Hello,

We build flatbed knife cutters for packaging and sign shops. Most go out on lease, run two shifts in card and foam dust, and meet careless operators. We need a tool holder head for the cross carriage that lifts the knife and steers it along the cut. We buy 400 a year, without motors. It is a mid-priced machine, so cost matters, but a service call costs us more than a good bearing.

The tool weighs 2 kg. It has a 40 mm round shank and drops in from above, with its own motor, slip ring and cable on top. A 4 mm pin, standing 1 mm out of the shank, sets depth and angle but must not carry cutting load. The blade tip is 90 mm below the socket and sees 200 N upwards and 100 N sideways or forwards. We want at least 45 mm of lift at 150 mm/s, and endless turning at 800 rpm with 0.8 N m. Operators change tools on the machine with hand tools.

Our lift motor is a NEMA 23 with brake: 8 mm shaft, 20 to 25 mm long, 0.6 N m, 3,000 rpm. It can stall at 2 N m against either end, and nothing may bend. The steering servo is 40 mm square, 100 W, 3,000 rpm: 30 mm spigot, two M4 screws on a 46 mm circle, 8 x 25 mm shaft with a 3 mm key. Before the motors are fitted, the lift must not run down onto its stop.

The carriage has four M6 threads: two 170 mm apart in one upright line, and two in a line 60 mm to the left, 29 and 127 mm above the lowest. Keep within 150 wide, 260 high and 150 mm deep, and under 4 kg, motors and tool excluded. The tool axis may stand 110 mm from the carriage at most.

Each axis needs a 24 V NPN home signal. The head also comes with a 10 x 35 mm, 5 V cross pointer. Our cords end in M8 sockets. Our fitters must be able to exchange the turning part on site while the lift stays in place.

Regards

The designer's answer:

## What the blade does to the head

The tool axis stands 90 mm before the plate's face, 100 mm from the carriage. The lift screw stands 20 mm before the plate. Three cases size the structure:

- **Cutting.** 200 N up acts 70 mm before the screw: 14 N m. 100 N forwards acts 98.5 mm below the middle of the guides: 9.9 N m. Both tip the slide the same way, 24 N m in all.
- **Side load at the socket.** The tip is 99 mm below the lower bearing's middle, and the bearings are 39.5 mm apart. 100 N gives 251 N above and 351 N below.
- **A stalled lift motor.** 2 N m on a 4 mm lead at 90% efficiency is 2π × 2 × 0.9 / 0.004 = 2.8 kN. This sizes the stops.

## Choosing the two drives and the grip

| Choice | Option | At the brief's limits | Result |
|---|---|---|---|
| Lift | Ball screw, 12 mm, lead 4 | 200 N needs 0.14 N m; 200 mm/s at 3,000 rpm | Taken |
| | Belt on a 20-tooth 3 mm pulley | 200 N × 9.55 mm = 1.9 N m; the motor has 0.6 | Needs a gearbox |
| | Trapezoidal screw 12 x 3 | 150 mm/s takes 3,000 rpm, with the thread sliding at 1.6 m/s | Wears in two-shift use |
| Turning | Toothed belt, 20 to 60 teeth | 0.318 × 3 = 0.95 N m at 1,000 rpm | Taken |
| | Gear pair on the same centres | 64.6 mm at 3:1 needs a 97 mm wheel; the pulley's flange is 60.5 | Bulky, and open grease over the sheet |
| | Servo on the socket's axis | Stands where the tool's motor goes | Impossible |
| Tool grip | Collet closed by a ring | Grips all round | Taken |
| | Screw in the socket's side | Pushes the shank off centre and dents it | Rejected |

## A lift that has to survive its own motor

Two 12 mm rails, 54 mm apart, carry two short blocks each, 39 mm apart in height. The 24 N m puts 24 / 0.039 / 2 = 308 N on a block, and the forward pull adds 25 N. Their static rating is several kilonewtons. The blocks ride with the slide, so this holds over the whole stroke.

The left rail lies against its seat, 12.06 mm wide. The right seat is 12.5 mm, so that rail follows the slide before it is tightened. The ball nut also floats, by 0.5 mm on diameter, until it has found the screw's line. Its screws are then tightened through holes in the top bracket.

Thrust goes into a pair of 8 x 22 x 7 angular-contact bearings under the coupling. The lower end floats in a 6 x 15 x 5 bearing.

The lower stop is a block on the forked toe of an angle foot. The toe is 26 mm wide and 7 mm thick at its root, 13 mm from the screw axis: 2,830 × 13 / (26 × 7² / 6) = 173 MPa, against roughly 270 MPa yield for 6061-T6. Two 4 mm dowels take the shear at 113 MPa. The foot's two M4 screws take the tipping: 2,830 × 20 / 18.5 / 2 = 1.5 kN each, or 174 MPa, against 450 MPa yield in A2-70. At the top the nut meets a buffer on the bearing cup. The cup is notched for the nut's screw heads, so they stay clear while the rubber is squeezed.

A long tension spring carries the bare slide. Its rate is 0.36 N/mm with 7.5 N initial tension: 12 N at the top, 18 N in the drawn position and 32 N at the bottom. The moving parts weigh about 19 N, so they settle in mid-stroke. The spring does not carry servo and tool; the motor's brake does.

## A hollow spindle around a 40 mm shank

A stainless sleeve with a 40 H7 bore runs in two sealed 45 x 58 x 7 bearings. That leaves 2.5 mm of sleeve wall and 6 mm of housing beside the bore. The next size, 50 x 65, would leave 2.5 mm in the same 70 mm housing. A wave spring pushes the sleeve up with 150 N, towards the lip that also takes the cutting thrust.

The tool's pin drops into a 4.1 mm notch. A ring on an M44 x 1 thread then closes a split 10° collet on the shank. With 10 N m on the ring's flats I estimate a grip of 490 N and 8 N m, above the 200 N and 0.95 N m that it must hold. A button in the housing's flank locks the sleeve meanwhile.

The belt pulls 0.95 / 0.0286 = 33 N. The servo stands 58.5 mm to the right, so its body passes the lift motor with 10 mm to spare. Its pinion sits on the servo's shaft and has no second bearing to fight. The arm under it slides 1.5 mm each way to tension the belt.

## Making 400 a year

This volume doesn't repay casting tools, so the shaped pieces are cut from stock.

| Pieces | Material | Process | What it asks of the shape |
|---|---|---|---|
| Back plate | 6061-T6 | Milled, anodised | Rail seats, dowel holes and threads from the front |
| Slide, housing, brackets, arm, foot, block, post, pointer holder | 6061-T6 | Milled, anodised | Guide pads and rib in one set-up; both bearing seats as one bore |
| Sleeve | Stainless 304 | Turned, slotted, ground | Journals and bore in one holding |
| Collet, spring pins, roller spacer | Stainless 303 | Turned | Collet kept round by a skirt until it is split |
| Pulley | 6061-T6 | Drilled, milled, broached | Round groove bottoms |
| Collar, lock ring, spacers, roller cap | 6061-T6 | Turned | Thread and cone of the ring in one chucking |
| Thrust cup, ring nut | 11SMnPb30 | Turned, blackened | Spigot and bearing bore together |
| Lock pin; lock bush | C45; brass | Turned | Steel runs on brass |
| Lower cap | 6061-T6 | Laser-cut, drilled | Flat, countersunk |
| Lock plate; Z flag | DC01 | Laser-cut; flag bent once | Flat blanks |
| Springs; buffers | Spring steel, stainless 304; NBR | Coiled; cut from sheet | Plain shapes |

Rails, ball screw, bearings, coupling, belt, pinion, switches, plugs and the pointer are bought.

## Leads that don't flex

Both switches and the pointer ride on the slide. Their leads end in M8 plugs on a ledge behind the servo bracket, so only the cutter's own cords move. The pointer's plug has four pins and takes no switch cord.

## Assembly and exchange on site

Rails, blocks and foot go on the plate first, then the slide with its screw, the top bracket and the spring. The turning part is built on the bench, stands on the slide's shelf and is held by four M4 screws from below. To exchange it, the fitter unplugs the cords, frees the lift switch's plug from the ledge and takes out those four screws. The tipping load puts about 620 N on each front screw, or 71 MPa, which M4 carries.

The top bracket is screwed from behind, so it comes off only after the plate has been taken off the carriage.

## Check against the brief

- **Size:** met; 128.5 x 235 x 135 mm of 150 x 260 x 150, at both ends of travel.
- **Mass:** 3.2 kg of 4 by estimate; to be weighed.
- **Tool axis:** met, 100 mm of 110.
- **Lift:** met; 55 mm for 45, and 200 mm/s for 150 at 3,000 rpm.
- **Turning:** endless and 1,000 rpm, met; 0.95 N m before losses in the belt and the bearing seals, so the 0.8 N m is to be tested.
- **Blade loads with the 2 kg tool:** bearings (351 N against a static rating of about 5 kN), guides and screws have margin; deflection at the tip and collet grip, which keeps the load off the tool's pin, to be tested.
- **Stall at either end:** toe, dowels and foot screws hold by calculation; the upper stop, the thrust bearings and the coupling, which is rated at just 2 N m, are to be tested. First the bearings' static rating must be checked against 2.8 kN, and a stronger coupling chosen. The buffers see 15 to 21 MPa and may need replacing afterwards. There is no lower limit switch.
- **Bare lift stays up:** met by estimate; to be tested.
- **Motors and carriage:** faces and slots match the brief's sizes. A shaft of 25 mm ends 0.5 mm above the screw, so a longer one needs a spacer; one of 20 mm reaches only 7.5 mm into the coupling, and its grip there is to be worked out, then tested. The spring clears the motor by only 0.5 mm, and its post by 0.4 mm, so the motor's exact width is to be asked.
- **Home signals, pointer, M8 cords:** all fitted, but the pointer needs a four-pin cord, which the buyer has yet to confirm; that the steering switch drops out cleanly at its 9 mm pocket is to be tested.
- **Tool change with hand tools:** not shown yet. The ring's 53 mm flats fall between the standard 50 and 55 mm spanners, with 12 mm beside them to the servo, so a thin spanner must be added; time to be tested. The tool's motor has 39 mm from its axis to the servo's corner; its size is needed from the buyer.
- **Exchange on site:** met.
- **Dust and two shifts:** bearings are sealed, and nut and blocks have wipers, but screw and belt are open. To be tested, as is the balance spring: its hooks reach about 990 MPa at the bottom, and their fatigue life must be calculated. The cutter must guard screw and belt; the buyer's word on that is outstanding.
- **Volume:** about eight a week, with no dedicated casting or moulding tools; the machining time per head is still missing.
- **Cost:** not costed; parts and assembly must be priced before release.

design.py (build123d, millimetres) builds the pieces and their assembly, and ends with product, the parts list, where each made piece names the folder of its shop programs. Its other words: bodies: what moves as one, the first standing still; joins: how the copies of a body hold; joints: a tree, each at 0 in the pose drawn; holds_by: the pair that keeps a setting, or hand, or load; stops: copies that meet at the end of a range; couples: gears, screws, belts and cables; springs: their two ends; cables: drawn only; order: each copy with the way it comes from, and how far; show: about six seconds of the product at work; stands: false if it is held, hung or bolted down; mounted: what a wall, door or bench holds; comes_out: pulls right out; hosted: borne by the machine named in part_of; part_of: the larger machine; in_place: wound, tied or threaded where it sits; yearly: how many are made in a year; spec: the ratings, loads, sizes and flows of such a product; turn: leaves its place by turning; tools: tool points with their payload; unit: two parts of one bought reducer or screw. Part 1 of 3:

FILE: design.py
"""Tool holder head for a flatbed knife cutter: a ball-screw lift and a belt-turned 40 mm tool socket, sold without motors."""
import math

from build123d import *


# Metric screws: pitch, clearance hole, counterbore (across, deep), socket head (across, key), button head (across, high, key)
PITCH = {3: 0.5, 4: 0.7, 5: 0.8}
CLEAR = {3: 3.4, 4: 4.5, 5: 5.5}
SINK = {3: (6, 3.3), 4: (7.5, 4.3), 5: (9, 5.3)}
CAP_HEAD = {3: (5.5, 2.5), 4: (7, 3), 5: (8.5, 4)}
BUTTON_HEAD = {3: (5.7, 1.65, 2), 4: (7.6, 2.2, 2.5)}
COUNTERSINK_D = 6.8  # for ISO 10642 M3
CLIP_GROOVE, CLIP_D, CLIP_T = 5, 11, 0.7  # DIN 6799 clip under the tail bearing
DRILL_POINT, JIG_POINT = 140, 118  # carbide drills, and the HSS drills of the jigs
EDGE = 0.5  # chamfer on the edges in view, and lead-in of the seats
LEAD = 0.3  # lead-in of small pieces and dowel holes
DOWEL_GRIP = 0.02  # undersize reamer for the hole that an m6 dowel is pressed into
DOWEL_PLAY = 0.03  # oversize reamer for the two holes of a piece that slips over a pair of them

# The two axes. The plate's front face is y = 0, and the ball screw stands at x = 0.
SCREW_Y, SOCKET_Y = -20, -90
LIFT_UP, LIFT_DOWN = 15, 40

# Back plate
PLATE_LEFT, PLATE_W, PLATE_H, PLATE_R = -40, 127, 212, 2
PLATE_T = 10
SLOT_X, SLOT_PITCH, SLOT_PLAY = 46.5, 170, 7
SLOT_W, SLOT_SINK_W, SLOT_SINK_DEPTH = 6.6, 11, 6.5  # for ISO 4762 M6 bolts into the cutter's carriage
INNER_SLOT_X, INNER_SLOT_Z = -13.5, (50, 148)  # second pair of slots
SEAT_DEPTH, SEAT_R = 1, 3.5  # seats for the rails
SEAT_PLAY = (0.06, 0.5)  # the left rail is the datum; the right one floats until the slide has set it parallel

# MGN12 rails and MGN12C blocks
RAIL_X, RAIL_W, RAIL_H, RAIL_L, RAIL_PITCH, RAIL_END = 27, 12, 8, 170, 25, 10
RAIL_SINK_DEPTH, RACE_R, RACE_Y = 4.5, 1.2, -5.5
GUIDE_W, GUIDE_H, GUIDE_L, GUIDE_STEEL_L, GUIDE_UNDER = 27, 13, 34.7, 21.7, 3
GUIDE_HOLES, GUIDE_THREAD, GUIDE_PLAY = (20, 15), 3.5, 0.05
GUIDE_Z = (68, 107)

# Z bracket, with the face for a NEMA 23 motor
ZB_Z, ZB_W, ZB_H, ZB_FRONT = 167, 55, 53, 28
WINDOW_W, WINDOW_SILL, WINDOW_H, WINDOW_R = 37, 14, 32, 5.5
NEMA_W, NEMA_SPIGOT, NEMA_SPIGOT_DEPTH, NEMA_SQUARE = 57, 38.1, 3, 47.14
ZB_SCREW_X, ZB_SCREW_Z, ZB_DOWEL_Z = 22, (11, 33), 22
RAIL_RELIEF = (19.5, 8, 4.5)  # from the middle, deep, high
NUT_ROOM_D, DRIVER_D = 19.5, 4.2  # room for the lock nut, and a driver's way down to each of the ball nut's screws
ZB_LIP_GAP = 0.3  # over the plate's top edge, so that the dowels alone set the height

# Thrust cup and its pair of 708A bearings
THRUST = (8, 22, 7)
CUP_D, CUP_FLANGE_D, CUP_FLANGE_T, CUP_FLOOR, CUP_PCD = 25, 39, 5.6, 2.5, 31
CUP_HOLE_D, CUP_RELIEF_D, CUP_SCREW_ANGLES = 13.5, 19, (30, 150, 270)
CUP_NOTCH = (8.5, 2)  # wide, deep: clears the heads on the ball nut, so that an overrun lands on the buffer alone
CUP_GAP = 0.4  # over the flange, so that the screws clamp the outer rings whatever their width

# Rolled ball screw SFU1204, its nut and the coupling
SCREW_D, SCREW_LEAD, BALL_D, GROOVE_DEPTH = 12, 4, 2.4, 0.95
TAIL = (6, 15, 5)  # 696 bearing
TAIL_SOCKET = (3, 2.4)  # for the key that holds the screw while its lock nut is tightened
TAIL_Z, TAIL_END, TAIL_STEP_D, DRIVE_END_D = 7, 3, 8.5, 6
NUT_D, NUT_L, NUT_FLANGE_D, NUT_FLANGE_T, NUT_FLATS, NUT_PCD = 22, 27, 42, 8, 32, 32
NUT_SCREW_ANGLES, NUT_FLOAT = (0, 180, 225, 315), 0.6  # the nut floats in the slide until it has found the screw's line
COUPLING_Z, COUPLING_D, COUPLING_L, MOTOR_SHAFT_D = 183.5, 19, 24, 8  # takes a motor shaft 20 to 25 long (NEMA 23: 20.6)
CLAMP_PITCH, CLAMP_OFFSET, CLAMP_SEAT, CLAMP_TURN = 11.4, 6.3, 2.6, -43
BUFFER_D, BUFFER_HOLE, BUFFER_T = 21, 13.5, 3

# Lower block, and the foot that it lies on: together they are the lower stop, for the 2.8 kN of a motor that stalls at 2 N m
LOW_W, LOW_H, LOW_FRONT = 26, 12.5, 10
FOOT_TOP, FOOT_T, FOOT_SCREW_X, FOOT_SCREW_Z = 25, 7, 8.25, 18.5
TOE_T, TOE_FORK, TOE_SCREW, TOE_PLAY, SKIRT_T = 7, 16, (9, 8.7), 0.3, 2  # the forked toe lies under the block, behind its skirt
FOOT_DOWEL_Z = (13, 21)

# Balance spring, its post and pins
POST_W, POST_Z, POST_H, POST_REAR = 8.5, 201, 34, -9
POST_SCREW_Y, POST_SCREW_Z, POST_RELIEF = -13, (206, 214), 1.4  # the relief clears a 57 mm motor
SPRING_D, SPRING_WIRE, SPRING_TOP = 8, 1.1, 229.5  # music wire; over the whole stroke 12 to 32 N, and 380 to 990 MPa in the hooks
SPRING_BOTTOM, SPRING_FREE, SPRING_COILS, SPRING_TENSION = 54.5, 152.5, 126, 7.5  # initial tension in N
SPRING_CLEAR = 0.5  # between the spring and the Z motor's side
PIN_HEAD, PIN_SLOT = (7, 2.5), (1.2, 1.2)
PIN_STUD_L, PIN_SHANK, PIN_GROOVE = 8, (5.4, 10), (4.4, 1.5)  # stud and shank pass through the hook's eye, which then drops into the groove

# Slide
SLIDE_Z, SLIDE_TOP, SLIDE_W, WING_Y = 55.5, 135, 83, -23
BOSS_W, BOSS_Y, LUG_H, LUG_RUN = 55, -38, 5.5, 10  # the lug carries the spring
RIB_Y, RIB_PLAY = -7.5, 0.5  # the rib's left side is the datum for the left guide blocks, its right side stands clear
SCREW_ROOM_D, GUIDE_GRIP = 13.5, 5
SHELF_Y, SHELF_T, SHELF_SCREWS = -57, 14, ((23.7, -43), (8, -52))  # the housing stands on a shelf and is screwed from below
JOINT_DOWEL_X, JOINT_DOWEL_Z = -22, 107  # in an upright slot of the housing

# Socket housing, its 6809 bearings and the lower cap
HOUSING_Z, HOUSING_H, HOUSING_W, HOUSING_R = 80, 54, 70, 8
MAIN = (45, 58, 7)
LIP_T, LIP_D, FLANK_WALL = 3, 54, 10
TUBE_HOLE, TUBE_GAP = 11.4, 0.5  # the lock bush pins the tube under the upper bearing; the gap leaves the lower one to the wave spring
CAP_W, CAP_R, CAP_T, CAP_HOLE, CAP_SCREWS, CAP_PLAY = 64, 9, 3, 51.5, 50, 0.3
WAVE_D, WAVE_HOLE, WAVE_T, WAVE_H, WAVES = 57.5, 52, 0.5, 1.5, 5

# Sleeve for 40 mm tool shanks (40 H7), and what is stacked on it
TOOL_D, SLEEVE_Z, SLEEVE_TOP = 40, 79, 160
LAND_D, FINE_D, FINE_PITCH, RELIEF_D, RELIEF_L, THREAD_LEAD = 49, 44, 1, 42.6, 1.5, 0.7
SLIP = 0.03  # taken off a shaft for a slip fit
NOTCH_W, NOTCH_DEPTH, NOTCH_ANGLE = 4.1, 3.5, 45  # the tool's 4 mm pin, which stands 1 out of its shank, sets its depth and angle here
KEY_W, KEY_L, KEY_DEPTH, KEY_Z, KEY_HUB = 2, 8, 1.2, 140, 23.5  # DIN 6885 A 2x2x8
RING_NUT_D, RING_NUT_SLOT = 50.5, (4, 1.5)
FLANGE_D, FLANGE_T, FLANGE_Z, FLANGE_CONE = 60.5, 1, 134.5, 2
FLANGE_FLARE = (57, 0.3)  # from this diameter the lower flange falls away from the belt's edge
COLLAR_D, COLLAR_TOP, COLLAR_SCREW_ANGLES = 52, 154, (207, 117)
SPANNER_ANGLES, SPANNER_HOLE = (27, 72), (4, 2)
RING_Z, RING_D, RING_H, RING_FLATS, RING_TURN = 155.5, 55, 6.5, 53, -85
RING_LIP_D, RING_TOP, RING_NOTCH_W, RING_SCREW_Z = (47, 44), 9, 5, 2.7
RING_LIP_Z = 6  # the lip's underside stays clear of the sleeve's rim when the collet is tight

# Split collet on the sleeve's rim. The ring's cone closes it all round the shank: 10 N m on the ring's flats holds about 490 N and 8 N m.
COLLET_D, COLLET_BORE, COLLET_H, COLLET_ANGLE = 42.7, 40.1, 3, 10
COLLET_TAB, TAB_PLAY = (6, 2.5), 0.1  # wide, long: keeps the collet's gap over the notch
RING_OPEN = 180  # degrees that the ring stands off the collet

# HTD 3M belt drive, 20 to 60 teeth
BELT_PITCH, BELT_TEETH, BELT_W, BELT_BACK, BELT_CORD = 3, 85, 9, 1.2, 0.38
PULLEY_TEETH, PINION_TEETH, TEETH_W = 60, 20, 10
GROOVE_R, GROOVE_H, GROOVE_FLANK, TIP_R = 0.9, 1.28, 7, 0.3  # HTD 3M groove: bottom radius, depth, flank angle, tip radius
TOOTH_R, TOOTH_H = 0.87, 1.22  # HTD 3M belt tooth
PINION_X, PINION_Y = 58.5, -62.5
PINION_FLANGE_D, PINION_HUB_D, PINION_TOP = 22, 15, 152
PINION_KEYWAY, PINION_SCREW_Z, PINION_SCREW_ANGLES = (3, 5.4), 148.7, (180, 270)  # for the servo's 8 x 25 shaft and its 3 mm key
ROLLER = (4, 13, 5)  # 624 bearings, which steady the belt's front span
ROLLER_X, ROLLER_Y, ROLLER_CAP, ROLLER_STEP_D = 49.5, -92.5, (11, 4), 6.5

# Pinion arm and R bracket, about the pinion's axis; the bracket has the face for a 40 mm servo
ARM_T, ARM_RIGHT, ARM_NOSE, ARM_CORNER_Y = 8, 17.5, ((-23.5, -37.5), (0.5, -35)), -21.5
CHEEK_T, CHEEK_H = 7, 26
CHEEK_FRONT, SHAFT_ROOM_D = -13.5, 10
ARM_SCREW_Y, ARM_SCREW_Z, ARM_DOWEL_Z, ARM_PLAY = (-70, -46), 115, 123, 3  # slots that tension the belt
DOWEL_SLOT = (4.04, 5.5)  # wide, deep
TIE_X, TIE_Y, TIE_HOLE, TIE_W, TIE_T, TIE_TOP, TIE_REACH = 59, -90.7, 3.2, 2.5, 1, 171, 7.1
RB_W, RB_D, RB_H, RB_TOP_T = 49, 51, 24, 8
RB_WINDOW_X, RB_ROOM, RB_ROOM_R = 2.5, 16, 6
RB_SLANT_Y = (-19, -7)
RB_RELIEF = 0.5  # under the bracket where it overhangs the housing, so that it seats on the arm alone
SERVO_SPIGOT, SERVO_PCD, SERVO_CHAMFER = 30, 46, 1
RB_SCREWS, RB_DOWELS = [(8, -21), (-6, 20.5), (12, 20.5)], [(14, -16), (3, 20.5)]

# Spindle lock
LOCK_Z, LOCK_TRAVEL, BUTTON_D, BUTTON_L, LOCK_PLATE_D, LOCK_PLATE_T, LOCK_SCREW_Y = 104, 3, 8, 6.5, 25, 1.5, 9
LOCK_STEM_D, LOCK_STEM_L, LOCK_COLLAR_T, LOCK_HOLE_D = 4, 9.8, 1, 4.2
BUSH_D, BUSH_L, BUSH_BORE, BUSH_FLOOR, BUSH_FLANGE = 11, 9.5, 9, 1.2, (12.5, 1.5)
LOCK_SPRING_D, LOCK_SPRING_WIRE, LOCK_SPRING_FREE, LOCK_SPRING_COILS = 7, 0.6, 10.5, 3

# Cross pointer and its holder
POINTER_X, POINTER_Y, POINTER_Z, POINTER_D, POINTER_L = 48, -66, 74, 10, 35
HOLDER_Z, HOLDER_H, HOLDER_RIGHT, HOLDER_STEP, HOLDER_FRONT, HOLDER_LINE = 82, 20, 8.5, -6.5, -7.5, (16, 1.5, 9)
HOLDER_REAR, HOLDER_SCREW_Y, HOLDER_SCREW_Z, HOLDER_GRIP = 17, 11, (5, 15), 8

# Both home switches ride on the slide. The Z switch (GX-F8A) reads a flag on the plate.
SWITCH_W, SWITCH_L, SWITCH_H, SWITCH_EYE, SWITCH_HOLE, SWITCH_SEAT, SWITCH_LEAD_Z = 8, 23, 7.4, 4, 9, 4, 3.7
SWITCH_PLAY, SWITCH_GAP = 0.15, 1.3  # in its seat; to the Z flag
Z_SWITCH_Y, Z_SWITCH_Z, Z_SWITCH_SINK, Z_HOME = -17.5, 113.5, 0.6, 11  # it trips 4 short of the upper stop
FLAG_T, FLAG_H, FLAG_LEGS, FLAG_SCREW_X, FLAG_SCREW_PITCH = 1.5, 15, (14, 22), 9.5, 8

# The R switch lies in the housing's rear wall, and drops out once a turn at a pocket in the sleeve
R_SWITCH_D, R_SWITCH_L, R_SWITCH_Z, R_SWITCH_GAP, R_SWITCH_SCREW_Y = 6.5, 15, 112, 0.8, -55
HOME_POCKET, TUBE_WINDOW_D, R_SWITCH_THREAD = (9, 2.5), 9, 7
LEAD_ROOM, LEAD_GROOVE, LEAD_BEND = (6, 9, 12), (3.2, 5), 8  # long, wide, deep; wide, deep; radius of the leads' bends

# Each lead ends in a moulded-on M8 plug, held by its nut in a ledge behind the R bracket
LEDGE_Z, LEDGE_T, LEDGE_D, PLUG_X, PLUG_Y = 143, 3, 13, (50.5, 63.5, 76.5), -30
PLUG_THREAD, PLUG_HOLE, PLUG_BODY, PLUG_BOOT, PLUG_NUT = (8, 12), 8.2, (9.5, 15), (5, 5), (10, 2.5)  # across, long
GRIP_X, GRIP_Y, GRIP_W, GRIP_T, GRIP_SCREW_X = 72.5, -60, 6, 1, 66  # clip for the two long leads
LEAD_D = 2.4

# Sizes that follow from those
HOUSING_TOP = HOUSING_Z + HOUSING_H
FLANK = HOUSING_W / 2
SLIDE_REAR = SEAT_DEPTH - GUIDE_H
POST_X = -(ZB_W + POST_W) / 2
SPRING_X = -(NEMA_W + SPRING_D) / 2 - SPRING_CLEAR
SPRING_Y = WING_Y - PIN_SHANK[1] / 2
SPRING_HOOK = (PIN_GROOVE[0] + SPRING_WIRE) / 2  # from a pin's middle to the middle of the hook's wire
SPRING_L = SPRING_TOP - SPRING_BOTTOM + 2 * SPRING_HOOK
LOCK_SPRING_L = BUSH_L - BUSH_FLOOR - LOCK_COLLAR_T
CUP_Z = ZB_Z - CUP_GAP - CUP_FLANGE_T
THRUST_Z = CUP_Z + CUP_FLOOR
THRUST_TOP = THRUST_Z + 2 * THRUST[2]
LOWER_MAIN_Z = HOUSING_Z + CAP_T + WAVE_H
UPPER_MAIN_Z = HOUSING_TOP - LIP_T - MAIN[2]
TEETH_Z = FLANGE_Z + FLANGE_T
COLLAR_Z = TEETH_Z + TEETH_W + FLANGE_CONE
PULLEY_D, PINION_D = (n * BELT_PITCH / math.pi - 2 * BELT_CORD for n in (PULLEY_TEETH, PINION_TEETH))
R_SWITCH_Y = SOCKET_Y + LAND_D / 2 + R_SWITCH_GAP
ARM_LEFT = FLANK - PINION_X
Z_SWITCH_X = SLIDE_W / 2 - Z_SWITCH_SINK
FLAG_X, FLAG_Z = Z_SWITCH_X + SWITCH_H + SWITCH_GAP, Z_SWITCH_Z + Z_HOME
LOCK_FLOOR = FLANK - LOCK_STEM_L - LOCK_TRAVEL

UP, DOWN, LEFT, RIGHT, FRONT, REAR = (0, 0, 1), (0, 0, -1), (-1, 0, 0), (1, 0, 0), (0, -1, 0), (0, 1, 0)
ABOVE, BELOW = (Align.CENTER, Align.CENTER, Align.MIN), (Align.CENTER, Align.CENTER, Align.MAX)
SIDES = (-1, 1)


def polar(r, angle):
    return r * math.cos(math.radians(angle)), r * math.sin(math.radians(angle))


def square(side, z):
    return [(a * side / 2, b * side / 2, z) for a in SIDES for b in SIDES]


def facing(point, way):
    """A place whose z points the given way: out of a face, or from a screw's tip to its head."""
    return Plane(origin=point, z_dir=way).location


def on(points, way):
    return Locations(*[facing(p, way) for p in points])


def bored(d, depth, lead=0.0):
    """A flat-bottomed or through hole into the face, with a lead-in chamfer."""
    Cylinder(d / 2, depth, align=BELOW, mode=Mode.SUBTRACT)
    if lead:
        Cone(d / 2, d / 2 + lead, lead, align=BELOW, mode=Mode.SUBTRACT)


def drilled(d, depth, lead=0.0, angle=DRILL_POINT):
    """A blind hole that ends in the drill's point."""
    point = d / 2 / math.tan(math.radians(angle / 2))
    bored(d, depth, lead)
    with Locations((0, 0, -depth)):
        Cone(0, d / 2, point, align=BELOW, mode=Mode.SUBTRACT)


def tapped(size, depth):
    """A blind thread, drilled three pitches deeper."""
    drilled(size - PITCH[size], depth + 3 * PITCH[size])
    bored(size, depth)


def counterbored(size, through, depth=None):
    bored(CLEAR[size], through)
    bored(SINK[size][0], depth or SINK[size][1])


def rounded(corners):
    """An outline through corners (x, y) or (x, y, radius)."""
    with BuildSketch() as sketch:
        Polygon(*[c[:2] for c in corners], align=None)
        for x, y, r in (c for c in corners if len(c) > 2):
            fillet(sketch.vertices().sort_by_distance((x, y, 0))[0], r)
    return sketch.sketch


def box(x0, x1, y0, y1, r=0):
    return rounded([(x, y, r) if r else (x, y) for x, y in ((x0, y0), (x1, y0), (x1, y1), (x0, y1))])


def radial_slot(width, r0, r1, angle):
    """A round-ended slot along a radius, between the centres r0 and r1."""
    with BuildSketch() as sketch:
        with Locations(polar((r0 + r1) / 2, angle)):
            SlotCenterToCenter(r1 - r0, width, rotation=angle)
    return sketch.sketch


def section(outside, inside):
    """Half the section of a turned piece, from its outer and inner lines of (diameter, z), both rising."""
    return Plane.XZ * rounded([(d / 2, z) for d, z in outside + inside[::-1]])


def barrel(d, z0, z1, low=LEAD, high=LEAD):
    """One diameter of a turned line, with its end chamfers; a bore's chamfers are negative."""
    return [(d - 2 * low, z0)] * bool(low) + [(d, z0 + abs(low)), (d, z1 - abs(high))] + [(d - 2 * high, z1)] * bool(high)


def solid_core(line):
    return [(0, line[0][1]), (0, line[-1][1])]


def rim(part, axis, end):
    """The outer edges of the part's first (0) or last (-1) face along an axis."""
    return part.faces().filter_by(axis).sort_by(axis)[end].outer_wire().edges()


# ---------------------------------------------------------------- the fixed link

PLATE_SLOTS = [(SLOT_X, (PLATE_H + s * SLOT_PITCH) / 2) for s in SIDES] + [(INNER_SLOT_X, z) for z in INNER_SLOT_Z]
RAIL_HOLE_Z = list(range(RAIL_END, RAIL_L, RAIL_PITCH))
PLATE_M3_SEATED = [(s * RAIL_X, SEAT_DEPTH, z) for s in SIDES for z in RAIL_HOLE_Z]
FLAG_HOLES = [(FLAG_SCREW_X, -FLAG_T, (FLAG_H + s * FLAG_SCREW_PITCH) / 2) for s in SIDES]
PLATE_M3 = [(FLAG_X + x, 0, FLAG_Z + z) for x, _, z in FLAG_HOLES]
PLATE_M4 = [(s * FOOT_SCREW_X, 0, FOOT_SCREW_Z) for s in SIDES]
PLATE_M5 = [(s * ZB_SCREW_X, PLATE_T, ZB_Z + z) for s in SIDES for z in ZB_SCREW_Z]
PLATE_ZB_DOWELS = [(s * ZB_SCREW_X, 0, ZB_Z + ZB_DOWEL_Z) for s in SIDES]
PLATE_FOOT_DOWELS = [(0, 0, z) for z in FOOT_DOWEL_Z]


def plate_outline():
    return Plane.XZ * box(PLATE_LEFT, PLATE_LEFT + PLATE_W, 0, PLATE_H, PLATE_R)


def plate_seats():
    """Shallow seats for the two rails."""
    halves = [(RAIL_W + play) / 2 for play in SEAT_PLAY]
    return [Plane.XZ * box(s * RAIL_X - half, s * RAIL_X + half, -2 * SEAT_R, RAIL_L + SEAT_R, SEAT_R) for s, half in zip(SIDES, halves)]


def plate_slots(width):
    with BuildSketch(Plane.XZ) as sketch:
        with Locations(*PLATE_SLOTS):
            SlotCenterToCenter(SLOT_PLAY, width, rotation=90)
    return sketch.sketch


def make_back_plate():
    with BuildPart() as part:
        extrude(plate_outline(), PLATE_T, dir=REAR)
        chamfer(rim(part, Axis.Y, 0), EDGE)
        for seat in plate_seats():
            extrude(seat, SEAT_DEPTH, dir=REAR, mode=Mode.SUBTRACT)
        extrude(plate_slots(SLOT_W), PLATE_T, dir=REAR, mode=Mode.SUBTRACT)
        extrude(plate_slots(SLOT_SINK_W), SLOT_SINK_DEPTH, dir=REAR, mode=Mode.SUBTRACT)
        with on(PLATE_M3_SEATED + PLATE_M3, FRONT):
            bored(3, PLATE_T)
        with on(PLATE_M4, FRONT):
            bored(4, PLATE_T)
        with on(PLATE_M5, REAR):
            counterbored(5, PLATE_T)
        with on(PLATE_ZB_DOWELS + PLATE_FOOT_DOWELS, FRONT):
            bored(4 - DOWEL_GRIP, PLATE_T, LEAD)
        with on([(x, PLATE_T, z) for x, _, z in PLATE_ZB_DOWELS], REAR):
            bored(4 - DOWEL_GRIP, PLATE_T, LEAD)
    return part.part


ZB_SEAT, ZB_REAR, ZB_LIP = -SCREW_Y, PLATE_T - SCREW_Y, PLATE_H + ZB_LIP_GAP - ZB_Z
CUP_HOLES = [polar(CUP_PCD / 2, a) for a in CUP_SCREW_ANGLES]
NUT_SCREWS = [polar(NUT_PCD / 2, a) for a in NUT_SCREW_ANGLES]
DRIVER_HOLES = [(x, y, 0) for x, y in NUT_SCREWS]
ZB_M3, ZB_M3_DEPTH = [(x, y, 0) for x, y in CUP_HOLES], 8.5
ZB_M4, ZB_M4_DEPTH = square(NEMA_SQUARE, ZB_H), 9
ZB_M5, ZB_M5_DEPTH = [(s * ZB_SCREW_X, ZB_SEAT, z) for s in SIDES for z in ZB_SCREW_Z], 12.5
ZB_DOWELS, DOWEL_DEPTH = [(s * ZB_SCREW_X, ZB_SEAT, ZB_DOWEL_Z) for s in SIDES], 7.5
ZB_POST_M3, ZB_POST_DEPTH = [(-ZB_W / 2, POST_SCREW_Y - SCREW_Y, z - ZB_Z) for z in POST_SCREW_Z], 6.2


def z_bracket_outline():
    return Plane.XZ.offset(ZB_FRONT) * box(-ZB_W / 2, ZB_W / 2, 0, ZB_H)


def z_bracket_window():
    return Plane.XZ.offset(ZB_FRONT) * box(-WINDOW_W / 2, WINDOW_W / 2, WINDOW_SILL, WINDOW_SILL + WINDOW_H, WINDOW_R)


def z_bracket_step():
    """Under its lip the bracket is set back to sit on the plate's face."""
    return Plane.XZ.offset(-ZB_REAR) * box(-ZB_W, ZB_W, -ZB_H, ZB_LIP)


def z_bracket_reliefs():
    x, _, high = RAIL_RELIEF
    return [Plane.XZ.offset(-ZB_SEAT) * box(min(s * x, s * ZB_W), max(s * x, s * ZB_W), -ZB_H, high, 3) for s in SIDES]


def make_z_bracket():
    with BuildPart() as part:
        extrude(z_bracket_outline(), ZB_FRONT + ZB_REAR, dir=REAR)
        extrude(z_bracket_window(), ZB_FRONT, dir=REAR, mode=Mode.SUBTRACT)
        chamfer(part.faces().sort_by(Axis.Y)[0].edges(), EDGE)
        extrude(z_bracket_step(), PLATE_T, dir=FRONT, mode=Mode.SUBTRACT)
        for relief in z_bracket_reliefs():
            extrude(relief, RAIL_RELIEF[1], dir=FRONT, mode=Mode.SUBTRACT)
        with on([(0, 0, ZB_H)], UP):
            bored(WINDOW_W, ZB_H - WINDOW_SILL)
            bored(NEMA_SPIGOT, NEMA_SPIGOT_DEPTH, EDGE)
        with on([(0, 0, 0)], DOWN):
            bored(CUP_D, THRUST_TOP - ZB_Z, EDGE)
            bored(NUT_ROOM_D, WINDOW_SILL)
        with on(ZB_M3, DOWN):
            tapped(3, ZB_M3_DEPTH)
        with on(DRIVER_HOLES, DOWN):
            bored(DRIVER_D, WINDOW_SILL + WINDOW_R)
        with on([p for p in ZB_M4 if p[1] < 0], UP):
            tapped(4, ZB_M4_DEPTH)
        with on([p for p in ZB_M4 if p[1] > 0], UP):
            bored(4, ZB_H - ZB_LIP)
        with on(ZB_M5, REAR):
            tapped(5, ZB_M5_DEPTH)
        with on(ZB_DOWELS, REAR):
            drilled(4 + DOWEL_PLAY, DOWEL_DEPTH, LEAD)
        with on(ZB_POST_M3, LEFT):
            tapped(3, ZB_POST_DEPTH)
    return part.part


CUP_H = THRUST_TOP - CUP_Z - CUP_GAP
CUP_OUT = barrel(CUP_FLANGE_D, 0, CUP_FLANGE_T) + barrel(CUP_D - SLIP, CUP_FLANGE_T, CUP_H, 0)
CUP_IN = barrel(CUP_HOLE_D, 0, CUP_FLOOR - 0.5, -LEAD, 0) + barrel(CUP_RELIEF_D, CUP_FLOOR - 0.5, CUP_FLOOR, 0, 0) + barrel(THRUST[1], CUP_FLOOR, CUP_H, 0, -LEAD)


def cup_notches():
    return [radial_slot(CUP_NOTCH[0], NUT_PCD / 2, CUP_FLANGE_D / 2 + CUP_NOTCH[0] / 2, a) for a in NUT_SCREW_ANGLES]


def make_thrust_cup():
    with BuildPart() as part:
        revolve(section(CUP_OUT, CUP_IN), Axis.Z)
        with on(ZB_M3, DOWN):
            counterbored(3, CUP_FLANGE_T)
        for notch in cup_notches():
            extrude(notch, CUP_NOTCH[1], dir=UP, mode=Mode.SUBTRACT)
        with on(DRIVER_HOLES, DOWN):
            bored(DRIVER_D, CUP_FLANGE_T)
    return part.part


FOOT_FRONT, SKIRT_Y = -SCREW_Y - FOOT_T, SKIRT_T - LOW_FRONT
TOE_HOLES = [(s * TOE_SCREW[0], TOE_SCREW[1]) for s in SIDES]
FOOT_M4 = [(s * FOOT_SCREW_X, FOOT_FRONT, FOOT_SCREW_Z) for s in SIDES]
FOOT_DOWELS = [(0, -SCREW_Y, z) for z in FOOT_DOWEL_Z]


def toe_outline():
    """The foot's toe, which reaches under the block on both sides of the tail bearing."""
    with BuildSketch() as sketch:
        add(box(-LOW_W / 2, LOW_W / 2, SKIRT_Y + TOE_PLAY, -SCREW_Y))
        add(radial_slot(TOE_FORK, 0, LOW_FRONT, -90), mode=Mode.SUBTRACT)
    return sketch.sketch


def foot_upright():
    return box(-LOW_W / 2, LOW_W / 2, FOOT_FRONT, -SCREW_Y)


def make_lower_foot():
    with BuildPart() as part:
        extrude(toe_outline(), TOE_T, dir=UP)
        extrude(foot_upright(), FOOT_TOP, dir=UP)
        with on([(x, y, TOE_T) for x, y in TOE_HOLES], UP):
            bored(3, TOE_T)
        with on(FOOT_M4, FRONT):
            counterbored(4, FOOT_T)
        with on(FOOT_DOWELS, REAR):
            bored(4 + DOWEL_PLAY, FOOT_T, LEAD)
    return part.part


def lower_block_outline():
    return rounded([(-LOW_W / 2, -LOW_FRONT, 1.5), (LOW_W / 2, -LOW_FRONT, 1.5), (LOW_W / 2, FOOT_FRONT - TOE_PLAY), (-LOW_W / 2, FOOT_FRONT - TOE_PLAY)])


def lower_block_rebate():
    return box(-LOW_W, LOW_W, SKIRT_Y, LOW_W)


def make_lower_block():
    with BuildPart() as part:
        extrude(lower_block_outline(), LOW_H)
        chamfer(rim(part, Axis.Z, 0) + rim(part, Axis.Z, -1), EDGE)
        extrude(lower_block_rebate(), TOE_T, dir=UP, mode=Mode.SUBTRACT)
        with on([(0, 0, LOW_H)], UP):
            bored(TAIL[1], LOW_H, EDGE)
        with on([(x, y, LOW_H) for x, y in TOE_HOLES], UP):
            counterbored(3, LOW_H)
    return part.part


POST_D = POST_REAR - WING_Y
POST_M3 = [(-POST_W / 2, POST_SCREW_Y - WING_Y, z - POST_Z) for z in POST_SCREW_Z]
POST_M4, POST_M4_DEPTH = [(SPRING_X - POST_X, 0, SPRING_TOP - POST_Z)], 9.2


def post_outline():
    return Plane.YZ.offset(-POST_W / 2) * box(0, POST_D, 0, POST_H, 1)


def post_relief():
    return Plane.YZ.offset(POST_W / 2) * box(-POST_D, 2 * POST_D, ZB_Z + ZB_H - POST_Z - EDGE, 2 * POST_H)


def make_spring_post():
    with BuildPart() as part:
        extrude(post_outline(), POST_W, dir=RIGHT)
        extrude(post_relief(), POST_RELIEF, dir=LEFT, mode=Mode.SUBTRACT)
        with on(POST_M3, LEFT):
            counterbored(3, POST_W)
        with on(POST_M4, FRONT):
            tapped(4, POST_M4_DEPTH)
    return part.part


PIN_TOP = PIN_SHANK[1] + PIN_HEAD[1]
PIN_GROOVE_Z = [(PIN_SHANK[1] + s * PIN_GROOVE[1]) / 2 for s in SIDES]
PIN_OUT = (barrel(4, -PIN_STUD_L, -RELIEF_L, EDGE, 0) + barrel(3, -RELIEF_L, 0, 0, 0) + barrel(PIN_SHANK[0], 0, PIN_GROOVE_Z[0], 0, 0) + barrel(PIN_GROOVE[0], *PIN_GROOVE_Z, 0, 0)
           + barrel(PIN_SHANK[0], PIN_GROOVE_Z[1], PIN_SHANK[1], 0, 0) + barrel(PIN_HEAD[0], PIN_SHANK[1], PIN_TOP, 0, 1))


def pin_slot():
    """For a screwdriver"""
    return Plane.XY.offset(PIN_TOP) * box(-PIN_HEAD[0], PIN_HEAD[0], -PIN_SLOT[0] / 2, PIN_SLOT[0] / 2)


def make_spring_pin():
    with BuildPart() as part:
        revolve(section(PIN_OUT, solid_core(PIN_OUT)), Axis.Z)
        extrude(pin_slot(), PIN_SLOT[1], dir=DOWN, mode=Mode.SUBTRACT)
    return part.part


def make_tube(d, hole, length):
    """A coil spring at its fitted length, a washer or a buffer."""
    with BuildPart() as part:
        Cylinder(d / 2, length, align=ABOVE)
        Cylinder(hole / 2, length, align=ABOVE, mode=Mode.SUBTRACT)
    return part.part


def make_balance_spring():
    """At its fitted length, from the middle of one hook's wire to the other's."""
    eye = (SPRING_D - SPRING_WIRE) / 2
    body = 2 * eye - 0.7 * SPRING_WIRE
    with BuildPart() as part:
        with Locations((0, 0, body)):
            add(make_tube(SPRING_D, SPRING_D - 2 * SPRING_WIRE, SPRING_L - 2 * body))
        with on([(0, 0, z) for z in (eye, SPRING_L - eye)], FRONT):
            Torus(eye, SPRING_WIRE / 2)
        Box(2 * SPRING_D, 2 * SPRING_D, SPRING_L, align=ABOVE, mode=Mode.INTERSECT)
    return part.part


def make_buffer():
    return make_tube(BUFFER_D, BUFFER_HOLE, BUFFER_T)


def angle_section(a, b, t):
    """Sheet bent at a radius of its thickness: the outer corner at the origin, legs a along +x and b along -y."""
    return rounded([(0, 0, 2 * t), (0, -b), (t, -b), (t, -t, t), (a, -t), (a, 0)])


def make_z_flag():
    with BuildPart() as part:
        extrude(angle_section(*FLAG_LEGS, FLAG_T), FLAG_H, dir=UP)
        with on(FLAG_HOLES, FRONT):
            bored(CLEAR[3], FLAG_T)
    return part.part


# ---------------------------------------------------------------- the sliding link

SLIDE_H = SLIDE_TOP - SLIDE_Z
GUIDE_POINTS = [(a * GUIDE_HOLES[0] / 2, b * GUIDE_HOLES[1] / 2) for a in SIDES for b in SIDES]
GUIDE_PLACES = [(s * RAIL_X, z) for z in GUIDE_Z for s in SIDES]
GUIDE_SCREWS = [(x + u, z + v) for x, z in GUIDE_PLACES for u, v in GUIDE_POINTS]
JOINT_SCREWS = [(s * x, y) for x, y in SHELF_SCREWS for s in SIDES]
SHELF_Z = HOUSING_Z - SHELF_T


def in_slide(x, y, z):
    return x, y - SCREW_Y, z - SLIDE_Z


SLIDE_M3_SHELF = [in_slide(x, SHELF_Y, z) for x, z in GUIDE_SCREWS if abs(x) < RAIL_X and SHELF_Z < z < HOUSING_Z]
SLIDE_M3_BOSS = [in_slide(x, BOSS_Y, z) for x, z in GUIDE_SCREWS if abs(x) < RAIL_X and not SHELF_Z < z < HOUSING_Z]
SLIDE_M3_WING = [in_slide(x, WING_Y, z) for x, z in GUIDE_SCREWS if abs(x) > RAIL_X]
SLIDE_JOINT_M4 = [in_slide(x, y, HOUSING_Z) for x, y in JOINT_SCREWS]
SLIDE_DOWEL = [in_slide(JOINT_DOWEL_X, BOSS_Y, JOINT_DOWEL_Z)]
SLIDE_SPRING_M4 = [in_slide(SPRING_X, WING_Y, SPRING_BOTTOM)]
SLIDE_NUT_M4, SLIDE_NUT_DEPTH = [(x, y, SLIDE_H) for x, y in NUT_SCREWS], 9.2
SLIDE_SWITCH_M3, SWITCH_THREAD = [in_slide(Z_SWITCH_X, Z_SWITCH_Y, Z_SWITCH_Z + SWITCH_HOLE)], 7
SHELF_D, SLIDE_T, WING_T = (SLIDE_REAR - y for y in (SHELF_Y, BOSS_Y, WING_Y))
SLIDE_M3 = [(SLIDE_M3_SHELF, SHELF_D), (SLIDE_M3_BOSS, SLIDE_T), (SLIDE_M3_WING, WING_T)]
SLIDE_BACK = Plane.XZ.offset(SCREW_Y - SLIDE_REAR)


def slide_outline():
    half, lug = SLIDE_W / 2, -BOSS_W / 2
    return SLIDE_BACK * rounded([(-half, -LUG_H, 3), (lug, -LUG_H, 3), (lug + LUG_RUN, 0, 11), (half, 0), (half, SLIDE_H), (-half, SLIDE_H)])


def slide_boss():
    return SLIDE_BACK * box(-BOSS_W / 2, BOSS_W / 2, 0, SLIDE_H)


def slide_shelf():
    return SLIDE_BACK * box(-BOSS_W / 2, BOSS_W / 2, SHELF_Z - SLIDE_Z, HOUSING_Z - SLIDE_Z)


def slide_rib():
    """Lies against both left guide blocks, and wraps the back of the ball nut."""
    half = RAIL_X - GUIDE_W / 2
    return SLIDE_BACK * box(-half, half - RIB_PLAY, 0, SLIDE_H)


def slide_switch_seat():
    """Keeps the Z switch from turning on its one screw."""
    _, y, eye = in_slide(0, Z_SWITCH_Y, Z_SWITCH_Z)
    half = SWITCH_W / 2 + SWITCH_PLAY
    return Plane.YZ.offset(SLIDE_W / 2) * box(y - half, y + half, eye - SWITCH_EYE - SEAT_R, SLIDE_H + 2 * SEAT_R, SEAT_R)


def make_slide():
    with BuildPart() as part:
        extrude(slide_outline(), WING_T, dir=FRONT)
        extrude(slide_boss(), SLIDE_T, dir=FRONT)
        extrude(slide_shelf(), SHELF_D, dir=FRONT)
        extrude(slide_rib(), RIB_Y - SLIDE_REAR, dir=REAR)
        with on([(0, 0, SLIDE_H)], UP):
            bored(NUT_D + NUT_FLOAT, NUT_L + 1, LEAD)
            bored(SCREW_ROOM_D, SLIDE_H)
        for points, thick in SLIDE_M3:
            with on(points, FRONT):
                counterbored(3, thick, thick - GUIDE_GRIP)
        with on(SLIDE_JOINT_M4, UP):
            bored(CLEAR[4], SHELF_T)
        with on(SLIDE_DOWEL, FRONT):
            drilled(4 - DOWEL_GRIP, DOWEL_DEPTH, LEAD)
        with on(SLIDE_SPRING_M4, FRONT):
            bored(4, WING_T)
        with on(SLIDE_NUT_M4, UP):
            tapped(4, SLIDE_NUT_DEPTH)
        extrude(slide_switch_seat(), Z_SWITCH_SINK, dir=LEFT, mode=Mode.SUBTRACT)
        with on(SLIDE_SWITCH_M3, RIGHT):
            tapped(3, SWITCH_THREAD)
    return part.part


def in_housing(x, y, z):
    return x, y - SOCKET_Y, z - HOUSING_Z


HOUSING_REAR = BOSS_Y - SOCKET_Y
ARM_SCREWS = [(y, ARM_SCREW_Z) for y in ARM_SCREW_Y]
ARM_DOWELS = [(y, ARM_DOWEL_Z) for y in ARM_SCREW_Y]
HOLDER_SCREWS = [(POINTER_Y + HOLDER_SCREW_Y, HOLDER_Z + z) for z in HOLDER_SCREW_Z]
LOCK_SCREWS = [(SOCKET_Y + s * LOCK_SCREW_Y, LOCK_Z) for s in SIDES]
HOUSING_CAP_M3, HOUSING_CAP_DEPTH = square(CAP_SCREWS, CAP_T), 8
HOUSING_JOINT_M4, HOUSING_JOINT_DEPTH = [in_housing(x, y, HOUSING_Z) for x, y in JOINT_SCREWS], 12
HOUSING_M4, HOUSING_M4_DEPTH = [in_housing(FLANK, y, z) for y, z in ARM_SCREWS + HOLDER_SCREWS], 9.4
HOUSING_ARM_DOWELS = [in_housing(FLANK, y, z) for y, z in ARM_DOWELS]
HOUSING_LOCK, HOUSING_LOCK_M3 = [in_housing(FLANK, SOCKET_Y, LOCK_Z)], [in_housing(FLANK, y, z) for y, z in LOCK_SCREWS]
HOUSING_SWITCH, HOUSING_SWITCH_L = [in_housing(0, BOSS_Y - LEAD_ROOM[2], R_SWITCH_Z)], HOUSING_REAR - LEAD_ROOM[2] - MAIN[1] / 2 + 1
HOUSING_SWITCH_KEYHOLE = [in_housing(0, R_SWITCH_SCREW_Y, HOUSING_TOP)]
HOUSING_SWITCH_M3 = [in_housing(0, R_SWITCH_SCREW_Y, R_SWITCH_Z + R_SWITCH_D / 2 + R_SWITCH_THREAD)]
KEYHOLE_DEPTH = HOUSING_H - HOUSING_SWITCH_M3[0][2]
HOUSING_BACK = Plane.XZ.offset(-HOUSING_REAR)


def housing_outline():
    return rounded([(-FLANK, -FLANK, HOUSING_R), (FLANK, -FLANK, HOUSING_R), (FLANK, HOUSING_REAR, 2), (-FLANK, HOUSING_REAR, 2)])


def cap_outline(play=0.0):
    half = CAP_W / 2 + play
    return box(-half, half, -half, half, CAP_R + play)


def housing_slot(x0, x1, z0, z1, width):
    """A round-ended slot in the rear face, between two centres."""
    with BuildSketch(HOUSING_BACK) as sketch:
        with Locations(((x0 + x1) / 2, (z0 + z1) / 2 - HOUSING_Z)):
            SlotCenterToCenter(math.hypot(x1 - x0, z1 - z0), width, rotation=90 if x0 == x1 else 0)
    return sketch.sketch


def dowel_slot():
    return housing_slot(JOINT_DOWEL_X, JOINT_DOWEL_X, JOINT_DOWEL_Z - 1, JOINT_DOWEL_Z + 1, DOWEL_SLOT[0])


def lead_room():
    """Behind the R switch, for the bend of its lead."""
    return housing_slot(0, LEAD_ROOM[0], R_SWITCH_Z, R_SWITCH_Z, LEAD_ROOM[1])


def lead_groove():
    """Takes that lead out to the right, past the slide."""
    return housing_slot(0, FLANK + LEAD_GROOVE[0], R_SWITCH_Z, R_SWITCH_Z, LEAD_GROOVE[0])


def make_housing():
    with BuildPart() as part:
        extrude(housing_outline(), HOUSING_H)
        chamfer(rim(part, Axis.Z, 0) + rim(part, Axis.Z, -1), EDGE)
        extrude(cap_outline(CAP_PLAY), CAP_T, mode=Mode.SUBTRACT)
        with on([(0, 0, CAP_T)], DOWN):
            bored(MAIN[1], HOUSING_H - CAP_T - LIP_T, EDGE)
            bored(LIP_D, HOUSING_H)
        with on(HOUSING_CAP_M3, DOWN):
            tapped(3, HOUSING_CAP_DEPTH)
        with on(HOUSING_JOINT_M4, DOWN):
            tapped(4, HOUSING_JOINT_DEPTH)
        extrude(dowel_slot(), DOWEL_SLOT[1], dir=FRONT, mode=Mode.SUBTRACT)
        extrude(lead_room(), LEAD_ROOM[2], dir=FRONT, mode=Mode.SUBTRACT)
        extrude(lead_groove(), LEAD_GROOVE[1], dir=FRONT, mode=Mode.SUBTRACT)
        with on(HOUSING_SWITCH, REAR):
            bored(R_SWITCH_D, HOUSING_SWITCH_L, LEAD)
        with on(HOUSING_SWITCH_KEYHOLE, UP):
            bored(CLEAR[3], KEYHOLE_DEPTH)
            bored(3, HOUSING_TOP - R_SWITCH_Z)
        with on(HOUSING_M4, RIGHT):
            tapped(4, HOUSING_M4_DEPTH)
        with on(HOUSING_ARM_DOWELS, RIGHT):
            drilled(4 - DOWEL_GRIP, DOWEL_DEPTH, LEAD)
        with on(HOUSING_LOCK, RIGHT):
            bored(BUSH_D, FLANK_WALL)
            bored(BUSH_FLANGE[0] + 0.2, BUSH_FLANGE[1])
        with on(HOUSING_LOCK_M3, RIGHT):
            bored(3, FLANK_WALL)
    return part.part


TUBE_Z = LOWER_MAIN_Z + MAIN[2] + TUBE_GAP
TUBE_H = UPPER_MAIN_Z - TUBE_Z
TUBE_OUT, TUBE_IN = barrel(MAIN[1] - 0.1, 0, TUBE_H), barrel(LIP_D, 0, TUBE_H, -LEAD, -LEAD)
TUBE_LOCK_HOLE, TUBE_WINDOW = [(MAIN[1] / 2, 0, LOCK_Z - TUBE_Z)], [(0, MAIN[1] / 2, R_SWITCH_Z - TUBE_Z)]


def make_spacer_tube():
    with BuildPart() as part:
        revolve(section(TUBE_OUT, TUBE_IN), Axis.Z)
        with on(TUBE_LOCK_HOLE, RIGHT):
            bored(TUBE_HOLE, FLANK_WALL)
        with on(TUBE_WINDOW, REAR):
            bored(TUBE_WINDOW_D, FLANK_WALL)
    return part.part


def make_lower_cap():
    with BuildPart() as part:
        extrude(cap_outline(), CAP_T)
        with on([(0, 0, 0)], DOWN):
            bored(CAP_HOLE, CAP_T)
        with on(square(CAP_SCREWS, 0), DOWN):
            bored(CLEAR[3], CAP_T, (COUNTERSINK_D - CLEAR[3]) / 2)
    return part.part


ARM_REAR = RB_D / 2
ARM_ROLLER_M4 = [(ROLLER_X - PINION_X, ROLLER_Y - PINION_Y, 0)]
ARM_TIE_HOLE = [(TIE_X - PINION_X, TIE_Y - PINION_Y, 0)]
ARM_GRIP_M3 = [(GRIP_SCREW_X - PINION_X, GRIP_Y - PINION_Y, -ARM_T)]
ARM_M4 = [(x, y, -ARM_T) for x, y in RB_SCREWS]
RB_DOWEL_HOLES, RB_DOWEL_DEPTH = [(x, y, 0) for x, y in RB_DOWELS], 6.5


def arm_outline():
    return rounded([ARM_NOSE[0], (*ARM_NOSE[1], 2), (ARM_RIGHT, ARM_CORNER_Y, 4), (ARM_RIGHT, ARM_REAR, 2), (ARM_LEFT, ARM_REAR)])


def arm_cheek():
    return box(ARM_LEFT, ARM_LEFT + CHEEK_T, CHEEK_FRONT, ARM_REAR)


def arm_slots(places, width):
    with BuildSketch(Plane.YZ.offset(ARM_LEFT)) as sketch:
        with Locations(*[(y - PINION_Y, z - HOUSING_TOP) for y, z in places]):
            SlotCenterToCenter(ARM_PLAY, width)
    return sketch.sketch


def make_pinion_arm():
    with BuildPart() as part:
        extrude(arm_outline(), ARM_T, dir=DOWN)
        extrude(arm_cheek(), CHEEK_H, dir=DOWN)
        with on([(0, 0, 0)], UP):
            bored(SHAFT_ROOM_D, ARM_T)
        with on(ARM_GRIP_M3, DOWN):
            bored(3, ARM_T)
        with on(ARM_M4, DOWN):
            counterbored(4, ARM_T)
        with on(RB_DOWEL_HOLES, UP):
            bored(3 - DOWEL_GRIP, ARM_T, LEAD)
        with on(ARM_ROLLER_M4, UP):
            bored(4, ARM_T)
        with on(ARM_TIE_HOLE, UP):
            bored(TIE_HOLE, ARM_T)
        extrude(arm_slots(ARM_SCREWS, CLEAR[4]), CHEEK_T, dir=RIGHT, mode=Mode.SUBTRACT)
        extrude(arm_slots(ARM_DOWELS, DOWEL_SLOT[0]), DOWEL_SLOT[1], dir=RIGHT, mode=Mode.SUBTRACT)
    return part.part


RB_M4, RB_M4_DEPTH = [(x, y, 0) for x, y in RB_SCREWS], 9.4
RB_MOTOR_THROUGH, RB_MOTOR_BLIND = ([(*polar(SERVO_PCD / 2, a), RB_H)] for a in (225, 45))
RB_LEDGE_Z = LEDGE_Z - HOUSING_TOP
RB_PLUG_HOLES = [(x - PINION_X, PLUG_Y - PINION_Y, RB_LEDGE_Z) for x in PLUG_X]


def r_bracket_outline(ledge=0):
    return box(-RB_W / 2, RB_W / 2, -RB_D / 2, RB_D / 2 + ledge, 1)


def r_bracket_room():
    """Room for the pinion and belt, open to the left and to the front."""
    return rounded([(-RB_W, -RB_D), (RB_WINDOW_X, -RB_D), (RB_WINDOW_X, RB_SLANT_Y[0], 2), (RB_ROOM, RB_SLANT_Y[1], RB_ROOM_R), (RB_ROOM, RB_ROOM, RB_ROOM_R), (-RB_W, RB_ROOM)])


def r_bracket_relief():
    return box(-RB_W, ARM_LEFT + RB_RELIEF, 0, RB_D)


def make_r_bracket():
    with BuildPart() as part:
        extrude(r_bracket_outline(), RB_H)
        chamfer(rim(part, Axis.Z, -1), EDGE)
        extrude(Plane.XY.offset(RB_LEDGE_Z) * r_bracket_outline(LEDGE_D), LEDGE_T, dir=UP)
        extrude(r_bracket_room(), RB_H - RB_TOP_T, mode=Mode.SUBTRACT)
        extrude(r_bracket_relief(), RB_RELIEF, dir=UP, mode=Mode.SUBTRACT)
        with on(RB_PLUG_HOLES, DOWN):
            bored(PLUG_HOLE, LEDGE_T, LEAD)
        with on([(0, 0, RB_H)], UP):
            bored(SERVO_SPIGOT, RB_TOP_T, SERVO_CHAMFER)
        with on(RB_MOTOR_THROUGH, UP):
            bored(4, RB_TOP_T)
        with on(RB_MOTOR_BLIND, UP):
            tapped(4, RB_TOP_T)
        with on(RB_M4, DOWN):
            tapped(4, RB_M4_DEPTH)
        with on(RB_DOWEL_HOLES, DOWN):
            drilled(3 + DOWEL_PLAY, RB_DOWEL_DEPTH, LEAD)
    return part.part


ROLLER_SPACER_OUT = barrel(ROLLER_STEP_D, 0, TEETH_Z - HOUSING_TOP, 0, 0)
ROLLER_SPACER_IN = barrel(4.2, 0, TEETH_Z - HOUSING_TOP, 0, 0)
ROLLER_CAP_OUT = barrel(ROLLER_STEP_D, 0, 0.5, 0, 0) + barrel(ROLLER_CAP[0], 0.5, ROLLER_CAP[1], 0, EDGE)
ROLLER_CAP_IN = barrel(4.2, 0, ROLLER_CAP[1], 0, 0)


def make_roller_spacer():
    with BuildPart() as part:
        revolve(section(ROLLER_SPACER_OUT, ROLLER_SPACER_IN), Axis.Z)
    return part.part


def make_roller_cap():
    with BuildPart() as part:
        revolve(section(ROLLER_CAP_OUT, ROLLER_CAP_IN), Axis.Z)
    return part.part


BUSH_OUT = barrel(BUSH_D - SLIP, 0, BUSH_L - BUSH_FLANGE[1], LEAD, 0) + barrel(BUSH_FLANGE[0], BUSH_L - BUSH_FLANGE[1], BUSH_L, 0, 0)

BUSH_IN = barrel(LOCK_STEM_D, 0, BUSH_FLOOR, 0, 0) + barrel(BUSH_BORE, BUSH_FLOOR, BUSH_L, 0, -LEAD)
LOCK_PIN_OUT = (barrel(LOCK_STEM_D - 0.06, -LOCK_STEM_L, -LOCK_COLLAR_T, EDGE, 0) + barrel(BUSH_BORE - 0.08, -LOCK_COLLAR_T, 0, 0, 0)
                + barrel(BUTTON_D, 0, BUTTON_L, 0, EDGE))
LOCK_PLATE_HOLE = BUTTON_D + 0.3


def make_lock_bush():
    with BuildPart() as part:
        revolve(section(BUSH_OUT, BUSH_IN), Axis.Z)
    return part.part


def make_lock_pin():
    with BuildPart() as part:
        revolve(section(LOCK_PIN_OUT, solid_core(LOCK_PIN_OUT)), Axis.Z)
    return part.part


def make_lock_spring():
    return make_tube(LOCK_SPRING_D, LOCK_SPRING_D - 2 * LOCK_SPRING_WIRE, LOCK_SPRING_L)


def lock_plate_outline():
    with BuildSketch() as sketch:
        Circle(LOCK_PLATE_D / 2)
        Circle(LOCK_PLATE_HOLE / 2, mode=Mode.SUBTRACT)
        with GridLocations(0, 2 * LOCK_SCREW_Y, 1, 2):
            Circle(CLEAR[3] / 2, mode=Mode.SUBTRACT)
    return sketch.sketch


def make_lock_plate():
    with BuildPart() as part:
        extrude(lock_plate_outline(), LOCK_PLATE_T)
    return part.part


HOLDER_LEFT = FLANK - POINTER_X
HOLDER_M4 = [(HOLDER_RIGHT, HOLDER_SCREW_Y, z) for z in HOLDER_SCREW_Z]
HOLDER_M3 = [(HOLDER_RIGHT, 0, HOLDER_H / 2)]


def holder_outline():
    return rounded([(HOLDER_LEFT, 0), (HOLDER_STEP, 0, 4.5), (HOLDER_STEP, HOLDER_FRONT, 0.5), (HOLDER_RIGHT, HOLDER_FRONT, 2), (HOLDER_RIGHT, HOLDER_REAR, 2), (HOLDER_LEFT, HOLDER_REAR)])


def holder_line():
    """The short groove in the holder's front."""
    z, wide, long = HOLDER_LINE
    with BuildSketch(Plane.XZ.offset(-HOLDER_FRONT)) as sketch:
        with Locations((HOLDER_STEP + long / 2 - wide, z)):
            SlotOverall(long + 2 * wide, wide)
    return sketch.sketch


def make_pointer_holder():
    with BuildPart() as part:
        extrude(holder_outline(), HOLDER_H, dir=UP)
        with on([(0, 0, HOLDER_H)], UP):
            bored(POINTER_D, HOLDER_H, LEAD)
        with on(HOLDER_M4, RIGHT):
            counterbored(4, HOLDER_RIGHT - HOLDER_LEFT, HOLDER_RIGHT - HOLDER_LEFT - HOLDER_GRIP)
        with on(HOLDER_M3, RIGHT):
            bored(3, HOLDER_RIGHT)
        extrude(holder_line(), EDGE, dir=REAR, mode=Mode.SUBTRACT)
    return part.part


# ---------------------------------------------------------------- the turning link

def in_sleeve(line):
    return [(d, z - SLEEVE_Z) for d, z in line]


SLEEVE_H = SLEEVE_TOP - SLEEVE_Z
SLEEVE_JOURNALS = [(LOWER_MAIN_Z, LOWER_MAIN_Z + MAIN[2]), (UPPER_MAIN_Z, UPPER_MAIN_Z + MAIN[2])]
TOP_RELIEF_Z = TEETH_Z + TEETH_W
SLEEVE_OUT = in_sleeve(
    barrel(FINE_D, SLEEVE_Z, LOWER_MAIN_Z - RELIEF_L, THREAD_LEAD, 0) + barrel(RELIEF_D, LOWER_MAIN_Z - RELIEF_L, LOWER_MAIN_Z, 0, 0)
    + barrel(MAIN[0], *SLEEVE_JOURNALS[0], EDGE, 0) + barrel(LAND_D, SLEEVE_JOURNALS[0][1], UPPER_MAIN_Z)
    + barrel(MAIN[0], *SLEEVE_JOURNALS[1], 0, 0) + barrel(MAIN[0] - SLIP, SLEEVE_JOURNALS[1][1], TOP_RELIEF_Z, 0, EDGE)
    + barrel(RELIEF_D, TOP_RELIEF_Z, TOP_RELIEF_Z + RELIEF_L, 0, 0) + barrel(FINE_D, TOP_RELIEF_Z + RELIEF_L, SLEEVE_TOP, 0, THREAD_LEAD))
SLEEVE_IN = barrel(TOOL_D, 0, SLEEVE_H, -LEAD, -LEAD)
SLEEVE_LOCK_HOLE, SLEEVE_HOME = [(LAND_D / 2, 0, LOCK_Z - SLEEVE_Z)], [(LAND_D / 2, 0, R_SWITCH_Z - SLEEVE_Z)]
TAB_NOTCH_DEPTH = COLLET_TAB[1] + LEAD


def sleeve_keyway():
    with BuildSketch(Plane.YZ.offset(MAIN[0] / 2)) as sketch:
        with Locations((0, KEY_Z - SLEEVE_Z)):
            SlotOverall(KEY_L + 0.2, KEY_W, rotation=90)
    return sketch.sketch


def sleeve_notch():
    return radial_slot(NOTCH_W, TOOL_D / 2 - NOTCH_W, FINE_D / 2 + NOTCH_W, NOTCH_ANGLE)


def tab_outline(play=0.0):
    """Across the wall, opposite the notch: the collet's tab, or with play its place in the sleeve's rim."""
    wide = COLLET_TAB[0] + play
    return radial_slot(wide, TOOL_D / 2 - wide / 2, FINE_D / 2 + wide / 2, NOTCH_ANGLE + 180)


def make_sleeve():
    with BuildPart() as part:
        revolve(section(SLEEVE_OUT, SLEEVE_IN), Axis.Z)
        extrude(sleeve_keyway(), KEY_DEPTH, dir=LEFT, mode=Mode.SUBTRACT)
        extrude(Plane.XY.offset(SLEEVE_H) * sleeve_notch(), NOTCH_DEPTH, dir=DOWN, mode=Mode.SUBTRACT)
        extrude(Plane.XY.offset(SLEEVE_H) * tab_outline(TAB_PLAY), TAB_NOTCH_DEPTH, dir=DOWN, mode=Mode.SUBTRACT)
        with on(SLEEVE_LOCK_HOLE, RIGHT):
            bored(LOCK_HOLE_D, LAND_D / 2 - LOCK_FLOOR)
        with on(SLEEVE_HOME, RIGHT):
            bored(*HOME_POCKET)
    return part.part


RING_NUT_H = LOWER_MAIN_Z - SLEEVE_Z
RING_NUT_OUT, RING_NUT_IN = barrel(RING_NUT_D, 0, RING_NUT_H, LEAD, 0.8), barrel(FINE_D, 0, RING_NUT_H, -LEAD, -LEAD)


def ring_nut_slots():
    return [radial_slot(RING_NUT_SLOT[0], FINE_D / 2 - 3, RING_NUT_D / 2 + 3, a) for a in range(0, 360, 90)]


def make_ring_nut():
    with BuildPart() as part:
        revolve(section(RING_NUT_OUT, RING_NUT_IN), Axis.Z)
        for slot in ring_nut_slots():
            extrude(slot, RING_NUT_SLOT[1], dir=UP, mode=Mode.SUBTRACT)
    return part.part


SPACER_Z = SLEEVE_JOURNALS[1][1]
SPACER_H = TEETH_Z - SPACER_Z
SPACER_OUT = barrel(LAND_D, 0, SPACER_H - FLANGE_T, LEAD, 0) + [(FLANGE_D, SPACER_H - FLANGE_T), (FLANGE_D, SPACER_H - FLANGE_FLARE[1]), (FLANGE_FLARE[0], SPACER_H)]
SPACER_IN = barrel(MAIN[0] + 0.05, 0, SPACER_H, -LEAD, -LEAD)


def make_spacer():
    """Stands on the upper bearing; its rim is the large pulley's lower flange."""
    with BuildPart() as part:
        revolve(section(SPACER_OUT, SPACER_IN), Axis.Z)
    return part.part


def groove_centre(outside_d):
    return outside_d / 2 - GROOVE_H + GROOVE_R
